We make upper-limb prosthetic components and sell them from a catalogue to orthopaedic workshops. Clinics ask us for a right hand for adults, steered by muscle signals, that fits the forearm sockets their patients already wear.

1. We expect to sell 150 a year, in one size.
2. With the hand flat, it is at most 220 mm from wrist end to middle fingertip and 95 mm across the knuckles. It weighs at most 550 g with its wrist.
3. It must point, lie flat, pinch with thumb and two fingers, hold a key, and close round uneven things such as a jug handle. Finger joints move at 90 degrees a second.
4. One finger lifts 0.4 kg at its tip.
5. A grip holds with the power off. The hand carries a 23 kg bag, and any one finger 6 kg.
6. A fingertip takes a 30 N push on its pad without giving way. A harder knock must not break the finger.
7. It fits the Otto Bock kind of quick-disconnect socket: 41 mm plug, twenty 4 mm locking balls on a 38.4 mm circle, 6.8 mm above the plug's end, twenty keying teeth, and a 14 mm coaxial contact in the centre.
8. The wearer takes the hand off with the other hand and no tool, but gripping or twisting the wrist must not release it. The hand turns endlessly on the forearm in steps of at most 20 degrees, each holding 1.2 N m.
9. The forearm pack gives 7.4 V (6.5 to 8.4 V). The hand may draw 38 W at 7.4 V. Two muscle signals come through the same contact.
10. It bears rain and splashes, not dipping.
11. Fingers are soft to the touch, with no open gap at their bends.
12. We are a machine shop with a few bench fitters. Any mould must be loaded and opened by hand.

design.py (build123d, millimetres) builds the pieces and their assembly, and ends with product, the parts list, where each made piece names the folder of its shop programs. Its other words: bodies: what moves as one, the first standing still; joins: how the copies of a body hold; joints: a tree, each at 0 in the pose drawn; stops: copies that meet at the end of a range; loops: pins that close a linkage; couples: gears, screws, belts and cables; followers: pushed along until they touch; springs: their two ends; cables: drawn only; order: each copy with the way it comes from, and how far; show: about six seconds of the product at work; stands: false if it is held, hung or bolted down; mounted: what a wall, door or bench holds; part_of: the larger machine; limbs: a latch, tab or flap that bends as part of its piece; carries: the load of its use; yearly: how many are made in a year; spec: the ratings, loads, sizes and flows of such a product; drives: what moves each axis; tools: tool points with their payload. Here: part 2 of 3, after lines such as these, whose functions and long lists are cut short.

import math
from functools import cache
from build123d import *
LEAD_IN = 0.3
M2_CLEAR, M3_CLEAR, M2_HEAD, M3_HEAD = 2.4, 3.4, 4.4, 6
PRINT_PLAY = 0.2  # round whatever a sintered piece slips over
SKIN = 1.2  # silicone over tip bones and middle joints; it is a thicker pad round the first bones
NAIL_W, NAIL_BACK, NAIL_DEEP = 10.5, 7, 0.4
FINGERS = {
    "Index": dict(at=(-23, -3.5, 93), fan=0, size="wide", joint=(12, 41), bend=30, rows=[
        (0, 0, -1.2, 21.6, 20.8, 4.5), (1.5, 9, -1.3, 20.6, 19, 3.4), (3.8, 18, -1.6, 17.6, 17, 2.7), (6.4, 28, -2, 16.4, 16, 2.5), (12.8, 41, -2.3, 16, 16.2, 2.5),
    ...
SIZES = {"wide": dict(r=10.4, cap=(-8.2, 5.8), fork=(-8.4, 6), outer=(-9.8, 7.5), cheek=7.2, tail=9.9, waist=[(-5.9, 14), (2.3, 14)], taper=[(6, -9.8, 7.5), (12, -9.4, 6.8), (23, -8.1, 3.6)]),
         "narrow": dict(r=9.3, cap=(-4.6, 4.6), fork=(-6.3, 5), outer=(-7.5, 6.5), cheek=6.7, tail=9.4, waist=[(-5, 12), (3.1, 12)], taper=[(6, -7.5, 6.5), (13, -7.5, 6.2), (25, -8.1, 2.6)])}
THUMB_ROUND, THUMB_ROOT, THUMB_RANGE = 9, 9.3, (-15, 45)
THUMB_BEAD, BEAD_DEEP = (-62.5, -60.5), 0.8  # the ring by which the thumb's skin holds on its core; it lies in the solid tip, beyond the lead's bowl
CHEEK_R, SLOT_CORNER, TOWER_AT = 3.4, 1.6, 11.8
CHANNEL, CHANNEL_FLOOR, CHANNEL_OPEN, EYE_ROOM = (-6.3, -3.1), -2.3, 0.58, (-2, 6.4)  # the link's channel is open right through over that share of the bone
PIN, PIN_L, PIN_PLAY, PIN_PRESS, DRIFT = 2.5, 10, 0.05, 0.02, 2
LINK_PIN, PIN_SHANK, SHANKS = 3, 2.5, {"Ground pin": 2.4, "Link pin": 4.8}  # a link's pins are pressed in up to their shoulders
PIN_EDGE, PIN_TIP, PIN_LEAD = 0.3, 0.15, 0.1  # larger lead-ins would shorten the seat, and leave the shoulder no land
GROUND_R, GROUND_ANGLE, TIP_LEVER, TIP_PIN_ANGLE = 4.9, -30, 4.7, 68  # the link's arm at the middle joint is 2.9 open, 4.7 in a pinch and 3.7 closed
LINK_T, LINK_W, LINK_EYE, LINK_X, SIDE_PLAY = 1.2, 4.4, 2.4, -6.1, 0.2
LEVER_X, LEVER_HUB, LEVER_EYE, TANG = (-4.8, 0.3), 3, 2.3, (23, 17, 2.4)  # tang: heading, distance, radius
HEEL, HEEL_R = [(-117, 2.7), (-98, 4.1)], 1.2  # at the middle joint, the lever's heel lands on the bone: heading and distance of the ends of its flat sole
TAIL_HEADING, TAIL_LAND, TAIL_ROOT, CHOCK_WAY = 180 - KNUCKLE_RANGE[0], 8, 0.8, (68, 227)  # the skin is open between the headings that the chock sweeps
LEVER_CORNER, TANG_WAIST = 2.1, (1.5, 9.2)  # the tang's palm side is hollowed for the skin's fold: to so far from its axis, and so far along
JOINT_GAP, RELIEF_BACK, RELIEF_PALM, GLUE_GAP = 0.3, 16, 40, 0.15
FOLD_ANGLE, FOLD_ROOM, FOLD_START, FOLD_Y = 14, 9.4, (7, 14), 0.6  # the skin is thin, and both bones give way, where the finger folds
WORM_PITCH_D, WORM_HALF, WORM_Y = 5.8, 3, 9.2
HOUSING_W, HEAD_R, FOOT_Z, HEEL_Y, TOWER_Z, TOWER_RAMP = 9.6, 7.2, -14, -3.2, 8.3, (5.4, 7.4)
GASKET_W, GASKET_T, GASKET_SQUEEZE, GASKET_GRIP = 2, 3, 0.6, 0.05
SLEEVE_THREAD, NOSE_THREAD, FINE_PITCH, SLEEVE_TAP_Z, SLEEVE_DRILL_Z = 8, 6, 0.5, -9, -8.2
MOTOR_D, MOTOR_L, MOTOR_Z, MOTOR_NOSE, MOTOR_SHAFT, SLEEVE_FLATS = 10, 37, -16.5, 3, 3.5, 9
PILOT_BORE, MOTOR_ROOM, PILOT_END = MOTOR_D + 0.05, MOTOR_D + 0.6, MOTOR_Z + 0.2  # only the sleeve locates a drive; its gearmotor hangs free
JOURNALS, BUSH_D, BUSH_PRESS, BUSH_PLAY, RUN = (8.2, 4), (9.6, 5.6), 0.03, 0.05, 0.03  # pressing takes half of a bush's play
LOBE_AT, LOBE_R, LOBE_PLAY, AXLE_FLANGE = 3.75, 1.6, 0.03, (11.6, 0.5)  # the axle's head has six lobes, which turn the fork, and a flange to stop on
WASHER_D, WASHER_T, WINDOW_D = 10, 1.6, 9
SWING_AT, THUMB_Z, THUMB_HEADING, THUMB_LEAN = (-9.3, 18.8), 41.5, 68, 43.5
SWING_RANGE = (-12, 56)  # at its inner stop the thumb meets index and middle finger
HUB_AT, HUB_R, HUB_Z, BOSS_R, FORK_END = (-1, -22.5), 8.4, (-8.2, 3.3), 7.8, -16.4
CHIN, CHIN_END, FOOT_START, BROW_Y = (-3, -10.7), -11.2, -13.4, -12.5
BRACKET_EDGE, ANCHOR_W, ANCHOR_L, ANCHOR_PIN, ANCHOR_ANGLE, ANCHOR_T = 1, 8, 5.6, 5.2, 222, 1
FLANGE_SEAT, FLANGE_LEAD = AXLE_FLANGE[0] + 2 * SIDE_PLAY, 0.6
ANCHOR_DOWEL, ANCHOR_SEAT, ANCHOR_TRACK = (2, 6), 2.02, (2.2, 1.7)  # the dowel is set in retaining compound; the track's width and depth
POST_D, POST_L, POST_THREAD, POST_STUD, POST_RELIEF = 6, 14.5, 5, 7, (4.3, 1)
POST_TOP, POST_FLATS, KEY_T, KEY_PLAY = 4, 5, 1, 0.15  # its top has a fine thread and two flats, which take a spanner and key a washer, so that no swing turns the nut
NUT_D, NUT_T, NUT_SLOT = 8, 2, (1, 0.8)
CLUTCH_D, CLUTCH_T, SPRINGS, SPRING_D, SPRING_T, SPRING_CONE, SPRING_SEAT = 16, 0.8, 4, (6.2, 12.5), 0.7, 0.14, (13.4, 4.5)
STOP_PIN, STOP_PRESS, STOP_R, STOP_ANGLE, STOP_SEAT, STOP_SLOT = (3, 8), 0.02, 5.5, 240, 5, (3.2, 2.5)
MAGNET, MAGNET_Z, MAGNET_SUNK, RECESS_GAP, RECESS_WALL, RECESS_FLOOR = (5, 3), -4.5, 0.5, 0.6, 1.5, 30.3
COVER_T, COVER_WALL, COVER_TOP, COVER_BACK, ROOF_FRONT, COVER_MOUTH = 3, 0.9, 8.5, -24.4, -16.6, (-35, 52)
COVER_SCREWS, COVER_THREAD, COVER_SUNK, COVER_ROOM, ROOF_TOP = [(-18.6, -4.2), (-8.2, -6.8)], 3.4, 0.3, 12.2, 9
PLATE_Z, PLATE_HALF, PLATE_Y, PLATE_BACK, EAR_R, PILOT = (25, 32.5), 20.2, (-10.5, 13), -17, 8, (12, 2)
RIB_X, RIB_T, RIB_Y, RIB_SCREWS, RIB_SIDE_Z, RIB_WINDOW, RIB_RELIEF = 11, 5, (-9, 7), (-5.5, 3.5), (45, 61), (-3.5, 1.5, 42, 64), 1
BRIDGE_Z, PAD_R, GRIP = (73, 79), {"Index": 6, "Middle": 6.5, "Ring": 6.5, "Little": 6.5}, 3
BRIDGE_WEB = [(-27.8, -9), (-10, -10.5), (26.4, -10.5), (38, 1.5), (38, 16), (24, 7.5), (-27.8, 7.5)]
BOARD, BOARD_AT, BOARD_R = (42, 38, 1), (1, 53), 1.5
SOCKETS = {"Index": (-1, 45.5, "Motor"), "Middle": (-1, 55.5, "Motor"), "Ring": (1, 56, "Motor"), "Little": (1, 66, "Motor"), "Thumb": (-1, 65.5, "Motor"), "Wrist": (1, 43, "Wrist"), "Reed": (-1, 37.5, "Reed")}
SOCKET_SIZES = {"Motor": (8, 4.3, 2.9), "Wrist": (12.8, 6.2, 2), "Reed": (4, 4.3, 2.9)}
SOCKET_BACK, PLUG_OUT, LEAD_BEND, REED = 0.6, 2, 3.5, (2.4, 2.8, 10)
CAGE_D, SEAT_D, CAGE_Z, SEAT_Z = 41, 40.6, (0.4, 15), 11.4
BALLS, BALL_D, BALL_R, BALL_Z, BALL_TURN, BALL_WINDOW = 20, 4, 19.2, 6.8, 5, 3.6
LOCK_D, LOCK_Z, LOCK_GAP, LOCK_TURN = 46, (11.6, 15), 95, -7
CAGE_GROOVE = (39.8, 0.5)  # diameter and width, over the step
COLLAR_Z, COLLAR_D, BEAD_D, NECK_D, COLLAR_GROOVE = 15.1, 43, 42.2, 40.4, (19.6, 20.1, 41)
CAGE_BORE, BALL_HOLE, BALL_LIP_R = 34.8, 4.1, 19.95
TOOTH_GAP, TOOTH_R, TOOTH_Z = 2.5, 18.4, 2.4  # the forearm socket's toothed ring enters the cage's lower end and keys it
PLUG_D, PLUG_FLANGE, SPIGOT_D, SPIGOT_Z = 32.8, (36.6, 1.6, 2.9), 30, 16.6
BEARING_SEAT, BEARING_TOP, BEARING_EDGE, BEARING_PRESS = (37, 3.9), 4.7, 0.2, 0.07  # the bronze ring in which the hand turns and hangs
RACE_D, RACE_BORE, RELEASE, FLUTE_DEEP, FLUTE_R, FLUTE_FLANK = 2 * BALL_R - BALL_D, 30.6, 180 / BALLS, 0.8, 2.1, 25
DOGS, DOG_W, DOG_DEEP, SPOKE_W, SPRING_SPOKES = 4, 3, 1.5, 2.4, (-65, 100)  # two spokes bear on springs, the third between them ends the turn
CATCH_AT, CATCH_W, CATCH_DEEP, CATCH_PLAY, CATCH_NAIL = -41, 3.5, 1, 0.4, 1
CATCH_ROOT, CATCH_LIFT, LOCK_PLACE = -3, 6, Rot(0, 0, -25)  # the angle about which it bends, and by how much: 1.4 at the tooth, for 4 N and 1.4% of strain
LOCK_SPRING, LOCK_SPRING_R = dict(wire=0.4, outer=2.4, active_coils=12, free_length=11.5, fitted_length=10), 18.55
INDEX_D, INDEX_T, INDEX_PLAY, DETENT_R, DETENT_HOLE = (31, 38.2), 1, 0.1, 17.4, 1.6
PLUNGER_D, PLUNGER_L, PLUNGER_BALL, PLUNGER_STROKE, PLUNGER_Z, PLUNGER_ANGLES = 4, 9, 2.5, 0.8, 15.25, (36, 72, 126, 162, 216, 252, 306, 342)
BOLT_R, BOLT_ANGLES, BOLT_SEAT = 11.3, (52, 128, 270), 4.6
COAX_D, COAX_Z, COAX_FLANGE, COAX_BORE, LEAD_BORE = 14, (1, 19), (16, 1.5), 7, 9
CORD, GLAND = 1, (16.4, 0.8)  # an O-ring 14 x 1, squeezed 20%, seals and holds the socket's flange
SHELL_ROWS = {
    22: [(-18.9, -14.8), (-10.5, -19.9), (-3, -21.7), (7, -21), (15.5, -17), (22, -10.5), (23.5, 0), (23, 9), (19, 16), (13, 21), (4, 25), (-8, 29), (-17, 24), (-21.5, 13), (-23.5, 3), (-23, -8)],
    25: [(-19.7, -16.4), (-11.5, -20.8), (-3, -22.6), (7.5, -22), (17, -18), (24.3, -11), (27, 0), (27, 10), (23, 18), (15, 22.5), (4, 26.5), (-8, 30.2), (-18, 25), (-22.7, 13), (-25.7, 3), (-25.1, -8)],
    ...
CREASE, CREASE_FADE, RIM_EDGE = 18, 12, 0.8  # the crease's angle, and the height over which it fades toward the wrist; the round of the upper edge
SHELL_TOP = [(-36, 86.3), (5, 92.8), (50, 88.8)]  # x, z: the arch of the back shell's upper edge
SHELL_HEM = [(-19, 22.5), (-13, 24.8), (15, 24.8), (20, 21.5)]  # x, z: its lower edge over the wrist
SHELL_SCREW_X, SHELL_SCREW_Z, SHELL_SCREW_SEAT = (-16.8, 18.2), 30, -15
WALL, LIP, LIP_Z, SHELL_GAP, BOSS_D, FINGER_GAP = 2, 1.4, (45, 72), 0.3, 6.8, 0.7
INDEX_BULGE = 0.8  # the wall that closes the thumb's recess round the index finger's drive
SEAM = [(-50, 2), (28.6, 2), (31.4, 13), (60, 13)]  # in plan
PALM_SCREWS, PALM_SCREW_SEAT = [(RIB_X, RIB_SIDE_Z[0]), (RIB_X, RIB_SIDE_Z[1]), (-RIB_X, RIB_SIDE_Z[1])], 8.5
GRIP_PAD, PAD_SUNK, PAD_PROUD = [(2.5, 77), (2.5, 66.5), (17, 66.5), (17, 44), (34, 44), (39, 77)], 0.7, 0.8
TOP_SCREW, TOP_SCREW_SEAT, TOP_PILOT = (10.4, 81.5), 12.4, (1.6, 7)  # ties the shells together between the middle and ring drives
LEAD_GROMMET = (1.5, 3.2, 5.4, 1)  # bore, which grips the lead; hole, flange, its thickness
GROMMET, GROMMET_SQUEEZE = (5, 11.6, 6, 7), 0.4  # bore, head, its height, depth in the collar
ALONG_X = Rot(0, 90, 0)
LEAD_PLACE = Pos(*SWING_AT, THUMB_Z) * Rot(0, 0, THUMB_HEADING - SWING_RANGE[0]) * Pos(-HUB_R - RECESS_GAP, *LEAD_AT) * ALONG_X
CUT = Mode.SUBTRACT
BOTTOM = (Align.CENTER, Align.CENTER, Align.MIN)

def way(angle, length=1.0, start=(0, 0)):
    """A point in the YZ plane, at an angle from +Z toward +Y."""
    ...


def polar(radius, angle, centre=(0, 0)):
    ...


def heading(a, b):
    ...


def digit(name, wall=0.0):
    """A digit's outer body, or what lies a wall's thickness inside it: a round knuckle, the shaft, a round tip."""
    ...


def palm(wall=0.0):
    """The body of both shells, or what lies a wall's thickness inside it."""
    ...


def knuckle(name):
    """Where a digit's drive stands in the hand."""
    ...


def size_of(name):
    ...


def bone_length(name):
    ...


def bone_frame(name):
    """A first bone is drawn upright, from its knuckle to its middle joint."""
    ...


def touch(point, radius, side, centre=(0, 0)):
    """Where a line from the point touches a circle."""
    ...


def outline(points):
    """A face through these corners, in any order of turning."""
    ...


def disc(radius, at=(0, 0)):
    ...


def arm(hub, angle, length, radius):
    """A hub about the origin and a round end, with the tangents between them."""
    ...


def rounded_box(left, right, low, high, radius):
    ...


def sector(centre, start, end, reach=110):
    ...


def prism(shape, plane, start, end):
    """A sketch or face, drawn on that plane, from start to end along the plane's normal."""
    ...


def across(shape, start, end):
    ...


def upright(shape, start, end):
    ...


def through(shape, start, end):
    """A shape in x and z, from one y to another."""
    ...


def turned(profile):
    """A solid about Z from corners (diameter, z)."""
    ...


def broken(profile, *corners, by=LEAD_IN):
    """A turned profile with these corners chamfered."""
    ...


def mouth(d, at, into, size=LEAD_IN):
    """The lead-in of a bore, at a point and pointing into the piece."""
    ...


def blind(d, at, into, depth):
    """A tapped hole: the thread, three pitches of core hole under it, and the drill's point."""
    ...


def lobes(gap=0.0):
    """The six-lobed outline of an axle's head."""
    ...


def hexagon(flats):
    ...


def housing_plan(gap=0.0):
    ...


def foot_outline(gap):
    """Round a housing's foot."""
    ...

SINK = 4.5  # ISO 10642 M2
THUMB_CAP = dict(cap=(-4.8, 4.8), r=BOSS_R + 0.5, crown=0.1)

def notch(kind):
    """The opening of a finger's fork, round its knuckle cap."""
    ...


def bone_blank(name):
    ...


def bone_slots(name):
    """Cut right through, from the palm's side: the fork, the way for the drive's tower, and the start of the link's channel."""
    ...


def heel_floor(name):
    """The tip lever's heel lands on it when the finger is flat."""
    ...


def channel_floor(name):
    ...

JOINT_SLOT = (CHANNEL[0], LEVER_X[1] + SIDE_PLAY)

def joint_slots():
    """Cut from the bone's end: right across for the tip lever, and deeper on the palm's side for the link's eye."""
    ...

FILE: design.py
def make_first_bone(name):
    size, length = size_of(name), bone_length(name)
    (left, right), joint, side = size["outer"], (0, length), size["taper"][-1][1]
    with BuildPart() as bone:
        add(bone_blank(name))
        add(across(lobes(LOBE_PLAY), 0, 12), mode=CUT)
        chamfer(bone.faces().filter_by(Axis.X).sort_by(Axis.X)[-1].inner_wires()[0].edges(), LEAD_IN)
        for slot in bone_slots(name):
            add(through(slot, -12, 12), mode=CUT)
        add(through(channel_floor(name), CHANNEL_FLOOR, 12), mode=CUT)
        for slot, floor in zip(joint_slots(), (heel_floor(name), length - EYE_ROOM[1])):
            add(upright(slot, floor, length + 12), mode=CUT)
        add(across(disc(JOURNALS[1] / 2), left, 0), mode=CUT)
        add([across(disc((PIN - PIN_PRESS) / 2, joint), side, side + PIN_L), across(disc(DRIFT / 2, joint), 0, right), mouth(PIN - PIN_PRESS, (side, *joint), (1, 0, 0))], mode=CUT)
    return bone.part


LEVER_PIN = way(TIP_PIN_ANGLE, TIP_LEVER)


@cache
def lever_outline():
    half, end = TANG_WAIST
    hollow = [way(TANG[0] + 90, side, way(TANG[0], along)) for along, side in ((0, half), (end, half), (end + 4, half + 4), (0, half + 4))]
    sole = [way(*end) for end in HEEL]
    with BuildSketch() as lever:
        add([arm(LEVER_HUB, TIP_PIN_ANGLE, TIP_LEVER, LEVER_EYE), arm(LEVER_HUB, *TANG) - outline(hollow), *(arm(LEVER_HUB, *end, HEEL_R) for end in HEEL)])
        add(Pos(sole[0]) * arm(HEEL_R, heading(*sole), math.dist(*sole), HEEL_R))
    return Face(lever.sketch.face().outer_wire().offset_2d(LEVER_CORNER).offset_2d(-LEVER_CORNER))


def make_tip_lever():
    """It takes the joint's pin and the link's; the tip bone is glued over its tang."""
    with BuildPart() as lever:
        add(across(lever_outline(), *LEVER_X))
        chamfer(lever.faces().filter_by(Axis.X).edges(), LEAD_IN)
        for d, at, lead in ((PIN + PIN_PLAY, (0, 0), LEAD_IN), (PIN_SHANK, LEVER_PIN, PIN_LEAD)):
            add([across(disc(d / 2, at), *LEVER_X), mouth(d, (LEVER_X[0], *at), (1, 0, 0), lead)], mode=CUT)
    return lever.part


def lever_frame(name):
    return bone_frame(name) * Pos(0, 0, bone_length(name))


def make_tip_bone(name):
    joint, bend = FINGERS[name]["joint"], FINGERS[name]["bend"]
    corner, rim = way(bend + FOLD_ANGLE, FOLD_ROOM, joint), bend + 90 + FOLD_ANGLE
    fold = outline([joint, corner, way(rim, 20, corner), way(rim, 20, joint)])
    with BuildPart() as bone:
        add(digit(name, SKIN))
        add(across(sector(joint, bend - 90 + RELIEF_BACK, bend + 90 - RELIEF_PALM) - fold - disc(CHEEK_R + JOINT_GAP, joint), -15, 15), mode=Mode.INTERSECT)
        add(across(disc(TIP_LEVER + LINK_EYE + JOINT_GAP, joint), *JOINT_SLOT), mode=CUT)
        add(lever_frame(name) * across(arm(LEVER_HUB + GLUE_GAP, *TANG[:2], TANG[2] + GLUE_GAP), LEVER_X[0] - GLUE_GAP, LEVER_X[1] + GLUE_GAP), mode=CUT)
    return bone.part


def skin_frame(name):
    """A finger's skin is drawn upright at its middle joint."""
    return Pos(0, *FINGERS[name]["joint"]) * Rot(-FINGERS[name]["bend"], 0, 0)


def nail(name):
    before, last = FINGERS[name]["rows"][-2:]
    angle, width = heading(before, last), NAIL_W * last[3] / 13
    on = Plane((last[2], *last[:2]), x_dir=(1, 0, 0), z_dir=(0, *way(angle - 90)))
    with BuildSketch() as plate:
        with Locations((0, 10 - NAIL_BACK)):
            RectangleRounded(width, 20, 3)
    return prism(plate.sketch, on, 1.5, 12) - digit(name, NAIL_DEEP)


def skin_outside(name):
    size = size_of(name)
    with BuildPart() as outside:
        add(digit(name))
        add(nail(name), mode=CUT)
        add(across(disc(WASHER_D / 2 + 0.4), -15, size["fork"][0]), mode=CUT)
        add(across(disc(WINDOW_D / 2), size["fork"][1], 15), mode=CUT)
        add(across(sector((0, 0), *CHOCK_WAY, 15) - disc(size["cheek"] - JOINT_GAP), HOUSING_W / 2 - 1, 15), mode=CUT)
    return outside.part


@cache
def skin_inside(name):
    """What a finger's skin encloses: it lies close round the first bone, and is thin from the fold on."""
    size, length = size_of(name), bone_length(name)
    beyond = outline([(-10, length - FOLD_START[0]), (10, length - FOLD_START[1]), (70, length - FOLD_START[1]), (70, length + 70), (-10, length + 70)])
    with BuildPart() as inside:
        add(digit(name, SKIN))
        add(bone_frame(name) * across(beyond, -15, 15), mode=Mode.INTERSECT)
        add([bone_frame(name) * bone_blank(name), bone_frame(name) * across(outline([(0, 0), (TIP_LEVER + LINK_W / 2, length), (0, length)]), CHANNEL[0], LEVER_X[0])])
        add(across(disc(AXLE_FLANGE[0] / 2 + 0.1), 0, size["outer"][1] + AXLE_FLANGE[1]))
        add(across(disc(GROUND_R + LINK_EYE + JOINT_GAP), CHANNEL[0], 0))
        add(notch(FINGERS[name]["size"]))
    return inside.part


def make_finger_skin(name):
    with BuildPart() as sleeve:
        add(skin_outside(name))
        add(skin_inside(name), mode=CUT)
    with BuildPart() as skin:
        add(skin_frame(name).inverse() * sleeve.part)
    return skin.part


# ---- Thumb
# The lead leaves the motor off its centre, turns back under it, and runs along its side to the root: x at the motor, beside it and at the root, y there, and where it starts across
LEAD_X, LEAD_ROOT_Y, LEAD_CROSS, LEAD_WAY = (-3.6, 6.1, 7.3), 3.5, -38, 2.4
# A screwed motor stops at any angle, so a bowl under it gives the lead room all round: depth under the motor, y and radius; width and depth of its window in the core's back
LEAD_BOWL, BOWL_WINDOW = [(0.5, WORM_Y, 5.5), (3, 9.9, 5.2), (4.7, 10.9, 4.6), (6.2, 11, 3.2)], (7, 4)
CARRIER_W, CARRIER_Y, CARRIER_END = 11.6, (0.6, 6.5), -34
CORE_WINDOW = (6.4, -26)  # where no wall is left between motor and skin


@cache
def thumb_root():
    """What the thumb leaves free round its bracket."""
    with BuildSketch() as root:
        Circle(THUMB_CAP["r"] + 0.4)
        add(outline([(0, -THUMB_ROOT), (30, -THUMB_ROOT), (30, 20), (-30, 20), (-30, -4), (0, -4)]))
    return across(root.sketch, -15, 15)


@cache
def thumb_inside():
    """What the thumb's skin encloses."""
    with BuildPart() as inside:
        add(digit("Thumb", SKIN))
        add(upright(disc(30), *THUMB_BEAD) - digit("Thumb", SKIN + BEAD_DEEP), mode=CUT)
    return inside.part


@cache
def carrier_plans(gap=0.0):
    """Of its foot, and of its tang."""
    half, plans = CARRIER_W / 2 + gap, []
    for back, radius in ((HEEL_Y, 3), (CARRIER_Y[0], 1)):
        with BuildSketch() as plan:
            with Locations((0, CARRIER_Y[1] + gap)):
                Rectangle(2 * half, CARRIER_Y[1] - back + 2 * gap, align=(Align.CENTER, Align.MAX))
            fillet(plan.vertices().group_by(Axis.Y)[0], radius + gap)
        plans.append(plan.sketch)
    return plans


def make_thumb_carrier():
    """Screwed to the drive's foot and seated on its sleeve; its tang is glued in the core, so that neither nylon nor gearmotor takes the thumb's moment."""
    foot, tang = carrier_plans()
    with BuildPart() as carrier:
        add([upright(foot, FOOT_Z - GRIP, FOOT_Z), upright(tang, CARRIER_END, FOOT_Z - GRIP)])
        add([upright(disc(PILOT_BORE / 2, (0, WORM_Y)), PILOT_END, FOOT_Z), upright(disc(MOTOR_ROOM / 2, (0, WORM_Y)), CARRIER_END, PILOT_END)], mode=CUT)
        add([upright(disc(M3_CLEAR / 2), CARRIER_END, FOOT_Z), upright(disc(M3_HEAD / 2), CARRIER_END, FOOT_Z - GRIP)], mode=CUT)
    return carrier.part


def make_thumb_core():
    end, (foot, tang), half, side = MOTOR_Z - MOTOR_L, carrier_plans(GLUE_GAP), LEAD_WAY / 2, CARRIER_W / 2 + GLUE_GAP
    turn, run = end - (LEAD_X[1] - LEAD_X[0]) / 2 - half, [(WORM_Y, end), (WORM_Y, LEAD_CROSS), (LEAD_ROOT_Y, FOOT_Z), (LEAD_ROOT_Y, 0)]
    with BuildPart() as core:
        add(thumb_inside())
        add(across(outline([(-30, -THUMB_ROOT - 0.5), (30, -THUMB_ROOT - 0.5), (30, 20), (-30, 20)]), -15, 15), mode=CUT)
        add(upright(housing_plan(PRINT_PLAY), FOOT_Z - PRINT_PLAY, 0), mode=CUT)
        add([upright(foot, FOOT_Z - GRIP, 0), upright(tang, CARRIER_END - PRINT_PLAY, 0)], mode=CUT)
        add(upright(outline([(-side, 0), (-side, -10), (side, -10), (side, 0)]), FOOT_Z - GRIP, FOOT_Z), mode=CUT)  # no wall is left behind the carrier's foot
        add(upright(disc(LEAD_BOWL[0][2], (0, WORM_Y)), end - LEAD_BOWL[0][0], 0), mode=CUT)
        add(Solid.make_loft([Wire.make_circle(r, Plane((0, y, end - depth))) for depth, y, r in LEAD_BOWL], ruled=True), mode=CUT)
        add(through(rounded_box(-BOWL_WINDOW[0] / 2, BOWL_WINDOW[0] / 2, end - BOWL_WINDOW[1], end + BOWL_WINDOW[1] / 2, 1.5), 0, WORM_Y), mode=CUT)
        with BuildSketch(mode=Mode.PRIVATE) as window:
            SlotOverall(-2 * CORE_WINDOW[1], CORE_WINDOW[0], rotation=90)
        add(through(window.sketch, WORM_Y, 20), mode=CUT)
        add(upright(disc(M3_HEAD / 2) + outline([(-2.4, 0), (-2.4, -10), (2.4, -10), (2.4, 0)]), -70, 0), mode=CUT)
        add(through(rounded_box(LEAD_X[0] - half, 20, turn, 0, 4.8) & outline([(-20, turn), (20, turn), (20, end), (-20, end)]), WORM_Y - half, WORM_Y + half), mode=CUT)
        add(across(outline([(y - half, z) for y, z in run] + [(y + half, z) for y, z in run[::-1]]), LEAD_X[0] + MOTOR_D - 2, 20), mode=CUT)
    return core.part


def make_thumb_skin():
    with BuildPart() as skin:
        add(digit("Thumb"))
        add(thumb_inside(), mode=CUT)
        add(thumb_root(), mode=CUT)
    return skin.part


@cache
def bracket_side():
    back, brow, step = HUB_AT[1] - HUB_R - 2, (BROW_Y, HUB_Z[1]), [(CHIN_END, CHIN[1]), (FOOT_START, HUB_Z[0])]
    with BuildSketch() as side:
        Circle(BOSS_R)
        add(outline([touch(CHIN, BOSS_R, -1), CHIN, *step, (back, HUB_Z[0]), (back, HUB_Z[1]), brow, touch(brow, BOSS_R, 1)]))
        for corner, radius in ((CHIN, 13), (step[0], 2), (step[1], 3.2), (brow, 4)):
            fillet(side.vertices().sort_by_distance(corner)[0], radius)
    return side.sketch


@cache
def bracket_plan(gap=0.0):
    with BuildSketch() as plan:
        with Locations(HUB_AT):
            Circle(HUB_R + gap)
            Rectangle(2 * (HUB_R + gap), 60, align=(Align.CENTER, Align.MIN))
    return plan.sketch


@cache
def fork_slot():
    with BuildSketch() as slot:
        with Locations((0, FORK_END + 20)):
            RectangleRounded(2 * SIZES["narrow"]["fork"][1], 40, 3.2)
    return slot.sketch


@cache
def anchor_outline(gap=0.0):
    with BuildSketch() as plate:
        SlotCenterPoint(way(ANCHOR_ANGLE, ANCHOR_L / 4), way(ANCHOR_ANGLE, ANCHOR_L * 0.7), ANCHOR_W + 2 * gap)
    return plate.sketch


def pin_track(centre, radius, start, turn, width, pin):
    """A curved slot at whose ends a pin stops."""
    spare = math.degrees((width - pin) / 2 / radius)
    with BuildSketch() as slot:
        SlotArc(CenterArc(centre, radius, start + spare, turn - 2 * spare, mode=Mode.PRIVATE), width)
    return slot.sketch


def anchor_track():
    """In the thumb's housing, as seen along its axle."""
    return pin_track((0, 0), ANCHOR_PIN, 270 + THUMB_LEAN - ANCHOR_ANGLE - THUMB_RANGE[1], THUMB_RANGE[1] - THUMB_RANGE[0], ANCHOR_TRACK[0], ANCHOR_DOWEL[0])


def stop_slot():
    """In the base plate: its ends are the side grip and the opposed grips."""
    return pin_track(SWING_AT, STOP_R, STOP_ANGLE + THUMB_HEADING - SWING_RANGE[1], SWING_RANGE[1] - SWING_RANGE[0], STOP_SLOT[0], STOP_PIN[0])


STOP_AT, SPRING_Z = polar(STOP_R, STOP_ANGLE, HUB_AT), HUB_Z[1] - SPRING_SEAT[1]


def make_thumb_bracket():
    near, far, (end, flange) = HUB_AT[0] - HUB_R, HUB_AT[0] + HUB_R, SIZES["narrow"]["outer"]
    with BuildPart() as bracket:
        add(across(bracket_side(), near, far))
        chamfer([e for e in bracket.edges() if e.bounding_box().size.X < 0.01], BRACKET_EDGE)
        add(upright(bracket_plan(), -20, 20), mode=Mode.INTERSECT)
        add(upright(fork_slot(), -20, 20), mode=CUT)
        add([upright(disc(POST_D / 2, HUB_AT), -20, 20), upright(disc(SPRING_SEAT[0] / 2, HUB_AT), SPRING_Z, HUB_Z[1])], mode=CUT)
        add(mouth(POST_D, (*HUB_AT, SPRING_Z), (0, 0, -1)), mode=CUT)
        add([upright(disc(d / 2, STOP_AT), HUB_Z[0], HUB_Z[0] + depth) for d, depth in ((STOP_PIN[0] - STOP_PRESS, STOP_SEAT), (STOP_PIN[0] - 0.2, STOP_SEAT + 0.6))], mode=CUT)
        add(across(disc(JOURNALS[1] / 2), near, 0), mode=CUT)
        add(across(anchor_outline(0.2), near, end), mode=CUT)
        add(across(disc(ANCHOR_SEAT / 2, way(ANCHOR_ANGLE, ANCHOR_PIN)), near, 0), mode=CUT)
        add([across(disc(FLANGE_SEAT / 2), flange, far), mouth(FLANGE_SEAT, (far, 0, 0), (-1, 0, 0), FLANGE_LEAD)], mode=CUT)
        add(across(Rot(0, 0, 180 - THUMB_LEAN) * lobes(LOBE_PLAY), 0, far), mode=CUT)
        chamfer(bracket.faces().filter_by(Axis.X).filter_by_position(Axis.X, flange - 0.01, flange + 0.01)[0].inner_wires()[0].edges(), LEAD_IN)
        add([blind(2, (far, *at), (-1, 0, 0), COVER_THREAD) for at in COVER_SCREWS], mode=CUT)
        add(across(disc(MAGNET[0] / 2 + 0.05, (HUB_AT[1], MAGNET_Z)), near, near + MAGNET_SUNK + MAGNET[1]), mode=CUT)
    return bracket.part


def make_lead_cover():
    """It roofs the lead from the palm's grommet over the post, and holds its slack on the way to the thumb; a curved wall props the roof on the hub."""
    inner, (x, y) = HUB_AT[0] + HUB_R, HUB_AT
    outer, ceiling, reach = inner + COVER_T, COVER_TOP - COVER_WALL, HUB_R - RECESS_GAP
    with BuildSketch() as side:
        add([bracket_side(), outline([(COVER_BACK, 0), (0, 0), (0, BOSS_R), (-4, COVER_TOP), (COVER_BACK, COVER_TOP)])])
        add(outline([(COVER_BACK, -20), (COVER_BACK, 20), (-40, 20), (-40, -20)]), mode=CUT)
    with BuildSketch() as chamber:
        Circle(BOSS_R - 1.2)
        add([sector((0, 0), *COVER_MOUTH, 20), outline([way(200, BOSS_R - 1.2), (0, 0), (-4, ceiling), (COVER_BACK + COVER_WALL, ceiling), (COVER_BACK + COVER_WALL, HUB_Z[1]), (ROOF_FRONT, 0)])])
    with BuildSketch() as roof:
        add([disc(reach, HUB_AT), outline([(x, COVER_BACK), (inner, COVER_BACK), (inner, ROOF_FRONT), (x, ROOF_FRONT)])])
        add(outline([(-20, ROOF_FRONT), (20, ROOF_FRONT), (20, 0), (-20, 0)]), mode=CUT)
    with BuildPart() as cover:
        add(across(side.sketch, inner, outer))
        chamfer(cover.faces().sort_by(Axis.X)[-1].edges(), LEAD_IN)
        add(across(chamber.sketch, inner, outer - COVER_WALL), mode=CUT)
        add(upright(roof.sketch, ceiling, ROOF_TOP))
        add(upright((disc(reach, HUB_AT) - disc(SPRING_SEAT[0] / 2 + 0.1, HUB_AT)) & outline([(x, -40), (inner, -40), (inner, COVER_BACK), (x, COVER_BACK)]), HUB_Z[1], ceiling))
        add(through(outline([(x - 2, ceiling - 1.8), (inner - 2.4, ceiling - 1.8), (inner - 2.4, ceiling), (x - 2, ceiling)]), ROOF_FRONT - COVER_WALL, ROOF_FRONT))
        for at in COVER_SCREWS:
            add(Plane((outer, *at), z_dir=(-1, 0, 0)) * turned([(0, 0), (SINK, 0), (SINK, COVER_SUNK), (M2_CLEAR, COVER_SUNK + (SINK - M2_CLEAR) / 2), (M2_CLEAR, COVER_T), (0, COVER_T)]), mode=CUT)
    return cover.part


def make_anchor_plate():
    with BuildPart() as plate:
        extrude(anchor_outline(), ANCHOR_T)
        Hole(M2_CLEAR / 2)
        with Locations(way(ANCHOR_ANGLE, ANCHOR_PIN)):
            Hole(ANCHOR_DOWEL[0] / 2 + 0.1)
    return plate.part


SPRING_H = SPRING_T + SPRING_CONE
KEY_Z = THUMB_Z + SPRING_Z + SPRINGS * SPRING_H
POST_PROFILE = broken([(0, -POST_STUD), (POST_THREAD, -POST_STUD), (POST_THREAD, -POST_RELIEF[1]), (POST_RELIEF[0], -POST_RELIEF[1]), (POST_RELIEF[0], 0), (POST_D - 0.04, 0),
                       (POST_D - 0.04, POST_L - POST_TOP - FINE_PITCH), (POST_D, POST_L - POST_TOP), (POST_D, POST_L), (0, POST_L)], 1, 8)
CLUTCH_HOLES = [(POST_D + 0.3, 0, 0), (STOP_PIN[0] + 0.3, *polar(STOP_R, STOP_ANGLE))]


def post_top(gap=0.0):
    half = (POST_FLATS + gap) / 2
    return disc((POST_D + gap) / 2) & outline([(-half, -POST_D), (half, -POST_D), (half, POST_D), (-half, POST_D)])


def make_swing_post():
    with BuildPart() as post:
        add(turned(POST_PROFILE))
        with Locations(*((side * (POST_FLATS + POST_D) / 2, 0, POST_L - POST_TOP) for side in (-1, 1))):
            Box(POST_D, POST_D, POST_TOP, align=BOTTOM, mode=CUT)
    return post.part


def make_key_washer():
    with BuildPart() as washer:
        Cylinder(SPRING_D[1] / 2, KEY_T, align=BOTTOM)
        add(upright(post_top(KEY_PLAY), 0, KEY_T), mode=CUT)
    return washer.part


def make_swing_nut():
    with BuildPart() as nut:
        add(turned(broken([(POST_D, 0), (NUT_D, 0), (NUT_D, NUT_T), (POST_D, NUT_T)], 2)))
        with Locations((0, 0, NUT_T)):
            Box(NUT_SLOT[0], 2 * NUT_D, 2 * NUT_SLOT[1], mode=CUT)
    return nut.part


def make_clutch_washer():
    """The stop pin turns it with the bracket; it rubs on the base plate."""
    with BuildPart() as washer:
        Cylinder(CLUTCH_D / 2, CLUTCH_T, align=BOTTOM)
        for d, x, y in CLUTCH_HOLES:
            with Locations((x, y)):
                Hole(d / 2)
    return washer.part


def make_disc_spring():
    with BuildPart() as spring:
        add(turned([(SPRING_D[1], 0), (SPRING_D[1], SPRING_T), (SPRING_D[0], SPRING_H), (SPRING_D[0], SPRING_CONE)]))
    return spring.part


# ---- Chassis
BOLTS = [polar(BOLT_R, angle) for angle in BOLT_ANGLES]
RIB_BOLTS = [(side * RIB_X, y) for side in (-1, 1) for y in RIB_SCREWS]
LUG_THREAD, RIB_THREAD = 6.3, 6.5


@cache
def plate_outline():
    with BuildSketch() as plate:
        (back, front), (x, y) = PLATE_Y, SWING_AT
        add(outline([(-PLATE_HALF, back), (-12, back), (-6, PLATE_BACK), (6, PLATE_BACK), (12, back), (PLATE_HALF, back), (PLATE_HALF, 4), (12, front), (x + EAR_R, front), (x + EAR_R, y),
                     (x - EAR_R, y), (x - EAR_R, 11), (-PLATE_HALF, 4)]))
        fillet([v for v in plate.vertices() if v.Y < y - 1 and (abs(v.X) < PLATE_HALF - 1 or v.Y > 0)], 3.2)
        fillet([v for v in plate.vertices() if abs(v.X) > PLATE_HALF - 0.01 and v.Y < 0], 0.8)
        with Locations(SWING_AT):
            Circle(EAR_R)
    return plate.sketch


def make_base_plate():
    low, high = PLATE_Z
    with BuildPart() as plate:
        add(upright(plate_outline(), low, high))
        add([upright(disc(PILOT[0] / 2), low, high), mouth(PILOT[0], (0, 0, low), (0, 0, 1))], mode=CUT)
        add([upright(disc(1.5, at), low, high) for at in BOLTS], mode=CUT)  # M3
        add([upright(disc(M3_CLEAR / 2, at), low, high) for at in RIB_BOLTS], mode=CUT)
        add([upright(disc(M3_HEAD / 2, at), low, high - GRIP) for at in RIB_BOLTS], mode=CUT)
        add([upright(disc(POST_THREAD / 2, SWING_AT), low, high), upright(stop_slot(), high - STOP_SLOT[1], high)], mode=CUT)
        add([blind(2, (x, PLATE_Y[0], SHELL_SCREW_Z), (0, 1, 0), LUG_THREAD) for x in SHELL_SCREW_X], mode=CUT)
    return plate.part


@cache
def rib_outline():
    """Two pads on its back edge carry the board."""
    (back, front), low, high, step = RIB_Y, PLATE_Z[1], BRIDGE_Z[0], RIB_Y[0] + RIB_RELIEF
    pads = [corner for z in RIB_SIDE_Z[::-1] for corner in ((step, z + 4.5), (back, z + 2.5), (back, z - 2.5), (step, z - 4.5))]
    with BuildSketch() as rib:
        add(outline([(step, low), (front, low), (front, high), (step, high), *pads]))
        fillet([v for v in rib.vertices() if abs(v.X - step) < 0.01 and low + 1 < v.Y < high - 1], 3.2)
    return rib.sketch


@cache
def rib_window():
    back, front, low, high = RIB_WINDOW
    with BuildSketch() as window:
        with Locations(((back + front) / 2, (low + high) / 2)):
            RectangleRounded(front - back, high - low, 2.2)
    return window.sketch


def make_rib():
    with BuildPart() as rib:
        extrude(rib_outline(), RIB_T / 2, both=True)
        extrude(rib_window(), RIB_T, both=True, mode=CUT)
        add([blind(3, (y, z, 0), (0, into, 0), RIB_THREAD) for y in RIB_SCREWS for z, into in ((PLATE_Z[1], 1), (BRIDGE_Z[0], -1))], mode=CUT)
        add([across(disc(1, (z, 0)), *RIB_Y) for z in RIB_SIDE_Z], mode=CUT)  # M2
    return rib.part


def on_drive(name, y, z):
    return (knuckle(name) * Pos(0, y, z)).position


@cache
def bridge_pad(name):
    at = on_drive(name, 0, FOOT_Z - 3)
    with BuildSketch() as pad:
        with Locations((at.X, at.Y + HEEL_Y - 0.5)):
            RectangleRounded(HOUSING_W, 14, 2, align=(Align.CENTER, Align.MIN))
        with Locations((at.X, at.Y + WORM_Y)):
            Circle(PAD_R[name])
        fillet([v for v in pad.vertices() if at.Y + 2 < v.Y < at.Y + WORM_Y - 1], 3.2)
    return pad.sketch


@cache
def bridge_outline():
    with BuildSketch() as plan:
        add(outline(BRIDGE_WEB))
        fillet(plan.vertices(), 2)
        add([bridge_pad(name) for name in FINGERS])
    closed = plan.sketch.face().outer_wire().offset_2d(2.1).offset_2d(-2.1)
    return Face(closed)


def make_bridge():
    with BuildPart() as bridge:
        add(upright(bridge_outline(), *BRIDGE_Z))
        for name in FINGERS:
            if on_drive(name, 0, FOOT_Z).Z > BRIDGE_Z[1]:
                add(upright(bridge_pad(name), BRIDGE_Z[1], BRIDGE_Z[1] + 8) - knuckle(name) * upright(disc(30), FOOT_Z, 0))
            with Locations(knuckle(name)):
                add([upright(disc(PILOT_BORE / 2, (0, WORM_Y)), -30, FOOT_Z), upright(disc(MOTOR_ROOM / 2, (0, WORM_Y)), -30, PILOT_END), mouth(PILOT_BORE, (0, WORM_Y, FOOT_Z), (0, 0, -1))], mode=CUT)
                add([upright(disc(M3_CLEAR / 2), -30, FOOT_Z), upright(disc(M3_HEAD / 2), -30, FOOT_Z - GRIP)], mode=CUT)
        add([upright(disc(M3_CLEAR / 2, at), *BRIDGE_Z) for at in RIB_BOLTS], mode=CUT)
        add([upright(disc(M3_HEAD / 2, at), BRIDGE_Z[0] + GRIP - 0.2, BRIDGE_Z[1]) for at in RIB_BOLTS], mode=CUT)
    return bridge.part


# ---- Wrist
GLAND_Z, INDEX_Z = SPIGOT_Z - COAX_FLANGE[1] - GLAND[1], CAGE_Z[1] - INDEX_T
PLUG_PROFILE = broken([(COAX_D + 0.1, 0), (PLUG_D, 0), (PLUG_D, PLUG_FLANGE[1]), PLUG_FLANGE[:2], PLUG_FLANGE[::2], (SPIGOT_D - RUN, PLUG_FLANGE[2]), (SPIGOT_D - RUN, SPIGOT_Z), (GLAND[0], SPIGOT_Z),
                       (GLAND[0], GLAND_Z), (COAX_D + 0.1, GLAND_Z)], 0, 1, 6, by=0.4)
COLLAR_PROFILE = broken([(SPIGOT_D, COLLAR_Z), (COLLAR_D, COLLAR_Z), (COLLAR_D, COLLAR_GROOVE[0]), (COLLAR_GROOVE[2], COLLAR_GROOVE[0]), (COLLAR_GROOVE[2], COLLAR_GROOVE[1]),
                         (BEAD_D, COLLAR_GROOVE[1]), (BEAD_D, 21), (NECK_D, 22), (NECK_D, PLATE_Z[0]), (PILOT[0] - RUN, PLATE_Z[0]), (PILOT[0] - RUN, PLATE_Z[0] + PILOT[1]), (LEAD_BORE, PLATE_Z[0] + PILOT[1]),
                         (LEAD_BORE, COAX_Z[1] + 0.5), (COAX_D + 0.1, COAX_Z[1] + 0.5), (COAX_D + 0.1, SPIGOT_Z), (SPIGOT_D, SPIGOT_Z)], 0, 1, 10)
CAGE_PROFILE = broken([(BEARING_SEAT[0], CAGE_Z[0]), (CAGE_D, CAGE_Z[0]), (CAGE_D, SEAT_Z), (CAGE_GROOVE[0], SEAT_Z), *((d, SEAT_Z + CAGE_GROOVE[1]) for d in (CAGE_GROOVE[0], SEAT_D)),
                       (SEAT_D, CAGE_Z[1]), *((INDEX_D[1] + 2 * INDEX_PLAY, z) for z in (CAGE_Z[1], INDEX_Z)), (CAGE_BORE, INDEX_Z), (CAGE_BORE, BEARING_SEAT[1]), BEARING_SEAT], 0, 1, 6, 9)
BEARING_PROFILE = broken([(SPIGOT_D + BUSH_PLAY, PLUG_FLANGE[2]), (BEARING_SEAT[0] + BEARING_PRESS, PLUG_FLANGE[2]), (BEARING_SEAT[0] + BEARING_PRESS, BEARING_SEAT[1]), (RACE_D, BEARING_SEAT[1]),
                          (RACE_D, BEARING_TOP), (SPIGOT_D + BUSH_PLAY, BEARING_TOP)], 0, 2, by=BEARING_EDGE)
RACE_PROFILE = broken([(RACE_BORE, BEARING_TOP), (RACE_D, BEARING_TOP), (RACE_D, SEAT_Z), (RACE_BORE, SEAT_Z)], 1)
PLUNGERS = [polar(DETENT_R, angle) for angle in PLUNGER_ANGLES]
DETENT_Z = CAGE_Z[1] + math.sqrt(PLUNGER_BALL ** 2 - DETENT_HOLE ** 2) / 2  # a plunger's ball as it sits in a hole
PLUNGER_PRESSED = round(DETENT_Z - PLUNGER_BALL / 2 - PLUNGER_Z + PLUNGER_STROKE, 2)

def make_plug_body():
    with BuildPart() as plug:
        add(turned(PLUG_PROFILE))
        add([upright(disc(M3_CLEAR / 2, at), 0, SPIGOT_Z) for at in BOLTS], mode=CUT)
        add([upright(disc(M3_HEAD / 2, at), 0, BOLT_SEAT) for at in BOLTS], mode=CUT)
    return plug.part


def make_wrist_bearing():
    with BuildPart() as bearing:
        add(turned(BEARING_PROFILE))
    return bearing.part


BALL_ANGLES = [BALL_TURN - 90 + 360 * k / BALLS for k in range(BALLS)]
BALL_PLACES = [Rot(0, 0, angle) * Pos(BALL_R, 0, BALL_Z) for angle in BALL_ANGLES]


@cache
def race_outline(stock=0.0):
    root = RACE_D / 2 - FLUTE_DEEP + FLUTE_R
    flanks = [way(270 + side * FLUTE_FLANK, FLUTE_R, (root, 0)) for side in (-1, 1)]
    flute = disc(FLUTE_R, (root, 0)) + outline([flanks[0], way(180 - FLUTE_FLANK, 1.7, flanks[0]), way(FLUTE_FLANK, 1.7, flanks[1]), flanks[1]])
    with BuildSketch() as race:
        Circle(RACE_D / 2 + stock)
        add([Rot(0, 0, angle - RELEASE) * flute for angle in BALL_ANGLES], mode=CUT)
    return race.sketch


def dog_slots(gap=0.0):
    half = DOG_W / 2 + gap
    return [Rot(0, 0, BALL_ANGLES[0] - RELEASE + 360 * k / DOGS) * outline([(12, -half), (21, -half), (21, half), (12, half)]) for k in range(DOGS)]


def make_race_ring():
    with BuildPart() as race:
        add(turned(RACE_PROFILE))
        add(upright(race_outline(), 0, SEAT_Z), mode=Mode.INTERSECT)
        add([upright(slot, SEAT_Z - DOG_DEEP, SEAT_Z) for slot in dog_slots(PRINT_PLAY / 2)], mode=CUT)
    return race.part


def make_collar():
    with BuildPart() as collar:
        add(turned(COLLAR_PROFILE))
        add([upright(disc(M3_CLEAR / 2, at), COLLAR_Z, PLATE_Z[0]) for at in BOLTS], mode=CUT)
        add([upright(disc(PLUNGER_D / 2, at), COLLAR_Z, PLATE_Z[0]) for at in PLUNGERS], mode=CUT)  # M4
    return collar.part


STOP_SPOKE, SPRING_END = 90 - LOCK_TURN, LOCK_SPRING["fitted_length"] / 2
SPRING_FRAMES = [Rot(0, 0, STOP_SPOKE + angle) for angle in SPRING_SPOKES]
SPRING_PLACES = [frame * Pos(LOCK_SPRING_R, -SPRING_END, (SEAT_Z + INDEX_Z) / 2) * Rot(-90, 0, 0) for frame in SPRING_FRAMES]


def strip(low, high):
    """Across the cage's wall."""
    return outline([(12, low), (25, low), (25, high), (12, high)])


def cage_notches(gap=0.0):
    """In its upper end: one for the stop spoke's turn, and two for a spoke with its spring."""
    half = SPOKE_W / 2 + gap
    stop = Rot(0, 0, STOP_SPOKE) * outline([(12, -half), (25, -half), *(polar(half, RELEASE + 90, polar(r, RELEASE)) for r in (25, 12))])
    return [stop, *(frame * strip(-SPRING_END - SPOKE_W - JOINT_GAP - gap, SPRING_END + gap) for frame in SPRING_FRAMES)]


def catch_notch():
    return Rot(0, 0, CATCH_AT) * strip(-CATCH_W / 2 - PRINT_PLAY, CATCH_W / 2 + CATCH_PLAY)


@cache
def index_outline():
    """Its three tabs lie in the cage's notches, and shut the springs in."""
    with BuildSketch() as index:
        add(cage_notches(-INDEX_PLAY))
        Circle(SEAT_D / 2 - INDEX_PLAY, mode=Mode.INTERSECT)
        Circle(INDEX_D[1] / 2)
    return index.sketch


def make_index_ring():
    with BuildPart() as index:
        extrude(index_outline(), INDEX_T)
        Hole(INDEX_D[0] / 2)
        with PolarLocations(DETENT_R, BALLS):
            Hole(DETENT_HOLE / 2)
    return index.part


TOOTH_GAPS = [polar(TOOTH_R, angle + RELEASE) for angle in BALL_ANGLES]


def make_ball_cage():
    """The balls go in from the bore; each hole stops short of the outside, and leaves a lip."""
    lip = BALL_LIP_R + (BALL_HOLE - BALL_WINDOW) / 2 * math.tan(math.radians(31))
    hole = ALONG_X * turned([(0, 15), (BALL_HOLE, 15), (BALL_HOLE, BALL_LIP_R), (BALL_WINDOW, lip), (BALL_WINDOW, CAGE_D), (0, CAGE_D)])
    with BuildPart() as cage:
        add(turned(CAGE_PROFILE))
        add([upright(notch, SEAT_Z, CAGE_Z[1]) for notch in (*cage_notches(), catch_notch())], mode=CUT)
        add([upright(disc(TOOTH_GAP / 2, at), CAGE_Z[0], TOOTH_Z) for at in TOOTH_GAPS], mode=CUT)
        add([Rot(0, 0, angle) * Pos(0, 0, BALL_Z) * hole for angle in BALL_ANGLES], mode=CUT)
    return cage.part


def make_lock_ring():
    """The open grip ring is one piece with a closed ring inside the cage, whose dogs turn the race ring."""
    bore, low, high = SEAT_D + 2 * PRINT_PLAY, LOCK_Z[0], INDEX_Z - PRINT_PLAY
    spokes = [Rot(0, 0, STOP_SPOKE) * strip(-SPOKE_W / 2, SPOKE_W / 2), *(frame * strip(-SPRING_END - SPOKE_W, -SPRING_END) for frame in SPRING_FRAMES)]
    band = disc(RACE_D / 2) - disc(RACE_BORE / 2)
    tooth, end = Rot(0, 0, CATCH_AT) * strip(-CATCH_W / 2, CATCH_W / 2), LOCK_TURN - 90 + LOCK_GAP / 2
    with BuildPart() as fitted:
        add(turned(broken([(bore, LOCK_Z[0]), (LOCK_D, LOCK_Z[0]), (LOCK_D, LOCK_Z[1]), (bore, LOCK_Z[1])], 1, 2, by=0.4)))
        add(upright(sector((0, 0), 180 - LOCK_TURN - LOCK_GAP / 2, 180 - LOCK_TURN + LOCK_GAP / 2, 40), *LOCK_Z), mode=CUT)
        add([upright(band, low, high), *(upright(spoke & disc(bore / 2 + 1) - disc(RACE_BORE / 2 + 1), low, high) for spoke in spokes)])
        add([upright(dog & band, SEAT_Z - DOG_DEEP + PRINT_PLAY, low) for dog in dog_slots()])
        add(upright(tooth & disc(bore / 2 + 1) - disc(SEAT_D / 2 - CATCH_DEEP), *LOCK_Z))
        chamfer(fitted.edges().filter_by(Axis.Z).sort_by_distance((*polar(bore / 2, end), LOCK_Z[0]))[0], CATCH_NAIL)
    with BuildPart() as lock:
        add(LOCK_PLACE.inverse() * fitted.part)
    return lock.part


def make_lock_spring():
    return make_ring(LOCK_SPRING["outer"] - 2 * LOCK_SPRING["wire"], LOCK_SPRING["outer"], LOCK_SPRING["fitted_length"])


def make_coax_socket():
    with BuildPart() as socket:
        top, seat = SPIGOT_Z, SPIGOT_Z - COAX_FLANGE[1]
        rings = [corner for k in range(6) for z in [COAX_Z[1] - 4 - 2.2 * k] for corner in ((COAX_BORE, z), (COAX_BORE + 0.8, z), (COAX_BORE + 0.8, z - 1), (COAX_BORE, z - 1))]
        add(turned([(COAX_BORE + 1, COAX_Z[0]), (COAX_D, COAX_Z[0]), (COAX_D, seat), (COAX_FLANGE[0], seat), (COAX_FLANGE[0], top), (COAX_D, top), (COAX_D, COAX_Z[1]),
                    (0, COAX_Z[1]), (0, COAX_Z[1] - 2), (COAX_BORE, COAX_Z[1] - 2), *rings, (COAX_BORE, COAX_Z[0] + 0.5)]))
    return socket.part


def make_plunger_body():
    with BuildPart() as body:
        r = PLUNGER_BALL / 2
        add(turned(broken([(0, -PLUNGER_L), (PLUNGER_D, -PLUNGER_L), (PLUNGER_D, 0), (2.46, 0), (2.46, -0.15), (2 * r + 0.1, -0.15), (2 * r + 0.1, -5.5), (0, -5.5)], 1, 2)))
        with Locations((0, 0, -PLUNGER_L)):
            Box(2 * PLUNGER_D, 0.6, 1.2, mode=CUT)
    return body.part


# ---- Shells
def seam_side(shift, low=10, high=110):
    """All that lies on the palm's side of the seam."""
    return upright(outline([*((x, y + shift) for x, y in SEAM), (60, 50), (-50, 50)]), low, high)


@cache
def thumb_recess(gap):
    with BuildSketch() as recess:
        with Locations(SWING_AT):
            Circle(HUB_R + gap)
            for turn in (SWING_RANGE[0], sum(SWING_RANGE) / 2, SWING_RANGE[1]):
                Rectangle(2 * (HUB_R + gap), 50, rotation=THUMB_HEADING - turn, align=(Align.CENTER, Align.MIN))
    return recess.sketch


def thumb_room(gap):
    """The recess, which is wider where the lead's cover swings."""
    wide = COVER_ROOM - RECESS_GAP + gap
    with BuildSketch() as cover:
        with Locations(Pos(*SWING_AT) * Rot(0, 0, THUMB_HEADING - SWING_RANGE[1])):
            add(outline([(0, -HUB_R - gap), (wide, -3), (wide, 50), (0, 50)]))
    low = RECESS_FLOOR + RECESS_GAP - gap
    return [upright(thumb_recess(gap), low, 110), upright(cover.sketch, low, THUMB_Z + ROOF_TOP + gap)]


@cache
def shell_room():
    with BuildPart() as room:
        add(palm(WALL))
        add(upright(disc(70), min(SHELL_ROWS) + WALL, BRIDGE_Z[1] + SHELL_GAP), mode=Mode.INTERSECT)
        add(thumb_room(RECESS_GAP + RECESS_WALL), mode=CUT)
    return room.part


@cache
def shell():
    """Both shells as one, with the openings for wrist, knuckles and thumb."""
    with BuildSketch() as above:
        with BuildLine():
            ThreePointArc(*SHELL_TOP)
            Polyline(SHELL_TOP[2], (SHELL_TOP[2][0], 110), (SHELL_TOP[0][0], 110), SHELL_TOP[0])
        make_face()
    with BuildPart() as whole:
        add(palm())
        add(through(above.sketch, -40, 40), mode=CUT)
        for name, finger in FINGERS.items():
            r, (_, _, x, width, _, _) = size_of(name)["r"] + FINGER_GAP, finger["rows"][0]
            with BuildSketch(mode=Mode.PRIVATE) as swing:
                Circle(r)
                add(outline([(-r, 0), (0, -r), (40, -r), (40, 20), (-r, 20)]))
            left, right = x - width / 2 - (8 if name == "Index" else 0.5), x + width / 2 + (8 if name == "Little" else 0.5)
            add(knuckle(name) * across(swing.sketch, left, right), mode=CUT)
            at = on_drive(name, WORM_Y, FOOT_Z - 3)
            with BuildSketch(mode=Mode.PRIVATE) as slot:
                with Locations((at.X, at.Y)):
                    wide, half, heel = PAD_R[name] + SHELL_GAP, HOUSING_W / 2 + SHELL_GAP, HEEL_Y - WORM_Y - 1
                    Circle(wide)
                    add(outline([(-wide, 0), (-wide, -4), (-half, -8), (-half, heel), (half, heel), (half, -8), (wide, -4), (wide, 0)]))
            add(upright(slot.sketch, BRIDGE_Z[0] - SHELL_GAP, 100) - knuckle(name) * upright(disc(30), FOOT_Z + SHELL_GAP, 30), mode=CUT)
            add(knuckle(name) * upright(foot_outline(GASKET_W - GASKET_SQUEEZE), FOOT_Z - SHELL_GAP, 0), mode=CUT)
        bulge = upright(disc(PAD_R["Index"] + SHELL_GAP + INDEX_BULGE, tuple(on_drive("Index", WORM_Y, 0))[:2]), BRIDGE_Z[0] - SHELL_GAP - INDEX_BULGE, 100)
        add([room - bulge for room in thumb_room(RECESS_GAP)], mode=CUT)
        add(shell_room(), mode=CUT)
        add(upright(disc(NECK_D / 2 + 0.5), 10, PLATE_Z[0] + SHELL_GAP), mode=CUT)
        add(upright(Face(plate_outline().face().outer_wire().offset_2d(SHELL_GAP)), PLATE_Z[0] - SHELL_GAP, PLATE_Z[1] + SHELL_GAP), mode=CUT)
    return whole.part


def make_back_shell():
    screws = [(x, SHELL_SCREW_Z) for x in SHELL_SCREW_X]
    with BuildPart() as back:
        add(shell())
        add(seam_side(0), mode=CUT)
        add(palm(WALL / 2 - 0.1) & seam_side(-LIP - 0.3, LIP_Z[0] - 0.3, LIP_Z[1] + 0.3), mode=CUT)
        add(through(outline([*SHELL_HEM, (SHELL_HEM[-1][0], 10), (SHELL_HEM[0][0], 10)]), -40, -5), mode=CUT)
        for at in screws:
            add(through(disc(BOSS_D / 2, at), -30, PLATE_Y[0]) & palm(WALL / 2 - 0.1))
            add([through(disc(M2_CLEAR / 2, at), -30, 0), through(disc(M2_HEAD / 2, at), -30, SHELL_SCREW_SEAT)], mode=CUT)
        add(through(disc(TOP_PILOT[0] / 2, TOP_SCREW), SEAM[0][1] - TOP_PILOT[1], 30), mode=CUT)
        outside = palm().faces().sort_by(SortBy.AREA)[-1]
        fillet([e for e in back.edges() if (e @ 0.5).Z > BRIDGE_Z[1] + 1 and outside.distance_to(e @ 0.5) < 0.02], RIM_EDGE)
    return back.part


def pad_zone(gap=0.0):
    with BuildSketch() as zone:
        add(outline(GRIP_PAD))
        fillet(zone.vertices(), 4)
        if gap:
            offset(amount=gap)
    return through(zone.sketch, 8, 40)


def make_palm_shell():
    with BuildPart() as front:
        add(shell())
        add(seam_side(0.1), mode=Mode.INTERSECT)
        add((palm(WALL / 2 + 0.4) & (seam_side(-LIP, *LIP_Z) - seam_side(1.5))) - palm(WALL + 0.5))
        add((pad_zone(0.2) - palm(PAD_SUNK)) & seam_side(2), mode=CUT)
        for at in PALM_SCREWS:
            add((through(disc(BOSS_D / 2, at), RIB_Y[1], 30) & palm(WALL / 2 - 0.1)) - upright(thumb_recess(1.4), 0, 110))
            add([through(disc(M2_CLEAR / 2, at), 0, 30), through(disc(M2_HEAD / 2, at), PALM_SCREW_SEAT, 30)], mode=CUT)
        add([through(disc(M2_CLEAR / 2 + 0.1, TOP_SCREW), 0, 30), through(disc(M2_HEAD / 2 + 0.1, TOP_SCREW), TOP_SCREW_SEAT, 30)], mode=CUT)
        add(LEAD_PLACE * upright(disc(LEAD_GROMMET[1] / 2), -RECESS_WALL - 0.5, 0.5), mode=CUT)
        add(knuckle("Index") * upright(disc(MOTOR_D / 2 + SHELL_GAP, (0, WORM_Y)), MOTOR_Z - MOTOR_L - SHELL_GAP, MOTOR_Z), mode=CUT)
    return front.part


def make_palm_pad():
    with BuildPart() as pad:
        add(palm(-PAD_PROUD))
        add(pad_zone(), mode=Mode.INTERSECT)
        add(palm(PAD_SUNK - 0.05), mode=CUT)
        add(seam_side(2), mode=Mode.INTERSECT)
    return pad.part


# ---- Electrics
BOARD_PLACE = Location(Plane((BOARD_AT[0], RIB_Y[0], BOARD_AT[1]), x_dir=(1, 0, 0), z_dir=(0, -1, 0)))
BOARD_HOLES = [(side * RIB_X - BOARD_AT[0], z - BOARD_AT[1]) for side in (-1, 1) for z in RIB_SIDE_Z]
REED_AT = (-RIB_X + RIB_T / 2 + REED[0] / 2, RIB_Y[1] - REED[1] / 2, THUMB_Z + MAGNET_Z)  # the magnet's pole faces one end of the reed


def make_main_board():
    with BuildPart() as board:
        with BuildSketch():
            RectangleRounded(*BOARD[:2], BOARD_R)
            with Locations(*BOARD_HOLES):
                Circle(1.1, mode=CUT)
        extrude(amount=BOARD[2])
    return board.part


def socket_place(name):
    """A socket's mouth lies at the board's edge and faces its own +X."""
    side, z, _ = SOCKETS[name]
    return BOARD_PLACE * Pos(side * (BOARD[0] / 2 - SOCKET_BACK), z - BOARD_AT[1], BOARD[2]) * Rot(0, 0, 90 - 90 * side)


def make_socket(kind):
    width, depth, height = SOCKET_SIZES[kind]
    with BuildPart() as socket:
        Box(depth, width, height, align=(Align.MAX, Align.CENTER, Align.MIN))
        with Locations((0, 0, 0.4)):
            Box(depth - 1.2, width - 1.6, height - 0.8, align=(Align.MAX, Align.CENTER, Align.MIN), mode=CUT)
            Box(depth - 1.2, width - 0.8, 0.5, align=(Align.MAX, Align.CENTER, Align.MIN), mode=CUT)  # keyways
    return socket.part


def make_plug(kind):
    width, depth, height = SOCKET_SIZES[kind]
    with BuildPart() as plug:
        with Locations((0, 0, 0.4)):
            Box(depth - 1.3, width - 1.56, height - 0.8, align=(Align.MAX, Align.CENTER, Align.MIN))
            Box(depth - 1.3, width - 0.8, 0.5, align=(Align.MAX, Align.CENTER, Align.MIN))
        with Locations((0, 0, 0.1)):
            Box(PLUG_OUT, width - 0.6, height - 0.1, align=(Align.MIN, Align.CENTER, Align.MIN))
    return plug.part


def make_grommet():
    bore, flange, height, depth = GROMMET
    with BuildPart() as grommet:
        add(turned(broken([(bore, -depth), (LEAD_BORE + GROMMET_SQUEEZE, -depth), (LEAD_BORE + GROMMET_SQUEEZE, 0), (flange, 0), (flange, height), (bore, height)], 0, 1, 5, by=0.5)))
    return grommet.part


def make_lead_grommet():
    bore, hole, flange, t = LEAD_GROMMET
    back = -RECESS_WALL - t
    with BuildPart() as grommet:
        add(turned([(bore, back), (flange, back), (flange, -RECESS_WALL), (hole, -RECESS_WALL), (hole, 0), (flange, 0), (flange, t), (bore, t)]))
        fillet([e for e in grommet.edges().filter_by(GeomType.CIRCLE) if e.radius > hole / 2 + 0.1], 0.4 * t)
    return grommet.part


def make_reed_switch():
    with BuildPart() as reed:
        Box(*REED, align=BOTTOM)
    return reed.part


# ---- Standard parts
def make_screw(d, length, head, height, key, sunk=False):
    """ISO 4762, or ISO 10642 if sunk."""
    with BuildPart() as screw:
        if sunk:
            add(turned(broken([(0, -length), (d, -length), (d, -height), (head, 0), (0, 0)], 1, by=0.1 * d)))
        else:
            add(turned(broken([(0, -length), (d, -length), (d, 0), (head, 0), (head, height), (0, height)], 1, 4, by=0.1 * d)))
        top = 0 if sunk else height
        add(upright(hexagon(key), top - 0.55 * height, top), mode=CUT)
    return screw.part


def make_tapping_screw(d, length, head, height):
    with BuildPart() as screw:
        add(turned(broken([(0, -length), (0.2 * d, -length), (d, 0.8 * d - length), (d, 0), (head, 0), (head, height), (0, height)], 5, by=0.7)))
        with Locations((0, 0, height)):
            for turn in (0, 90):
                Box(d, 0.5, height, rotation=(0, 0, turn), mode=CUT)
    return screw.part


def make_dowel(d, length):
    with BuildPart() as dowel:
        add(turned(broken([(0, 0), (d, 0), (d, length), (0, length)], 1, 2, by=0.1 * d)))
    return dowel.part


def make_set_screw(d, length):
    """ISO 4026."""
    with BuildPart() as screw:
        add(turned(broken([(0, -length), (d, -length), (d, 0), (0, 0)], 1, by=0.12 * d)))
        add(upright(hexagon(d / 2), -0.4 * length, 0), mode=CUT)
    return screw.part


def make_o_ring(bore, cord):
    with BuildPart() as seal:
        Torus((bore + cord) / 2, cord / 2)
    return seal.part


def make_ring(bore, d, height):
    with BuildPart() as part:
        add(turned([(bore, 0), (d, 0), (d, height), (bore, height)]))
    return part.part


def make_ball(d, z=0.0):
    with BuildPart() as ball:
        with Locations((0, 0, z)):
            Sphere(d / 2)
    return ball.part


# ---- The product
ANODISED, NYLON, RUBBER = "black anodised", "#202022 plastic", "#222224 rubber"
MOTOR = "planetary gear motor 10 mm, coreless, 7.4 V, 72:1, 375 rpm, 0.126 N m at 1 A, with magnetic encoder"
PLUNGER = "ball plunger M4 x 9, slot, steel, reinforced spring, 12 to 22 N, with thread-lock patch"
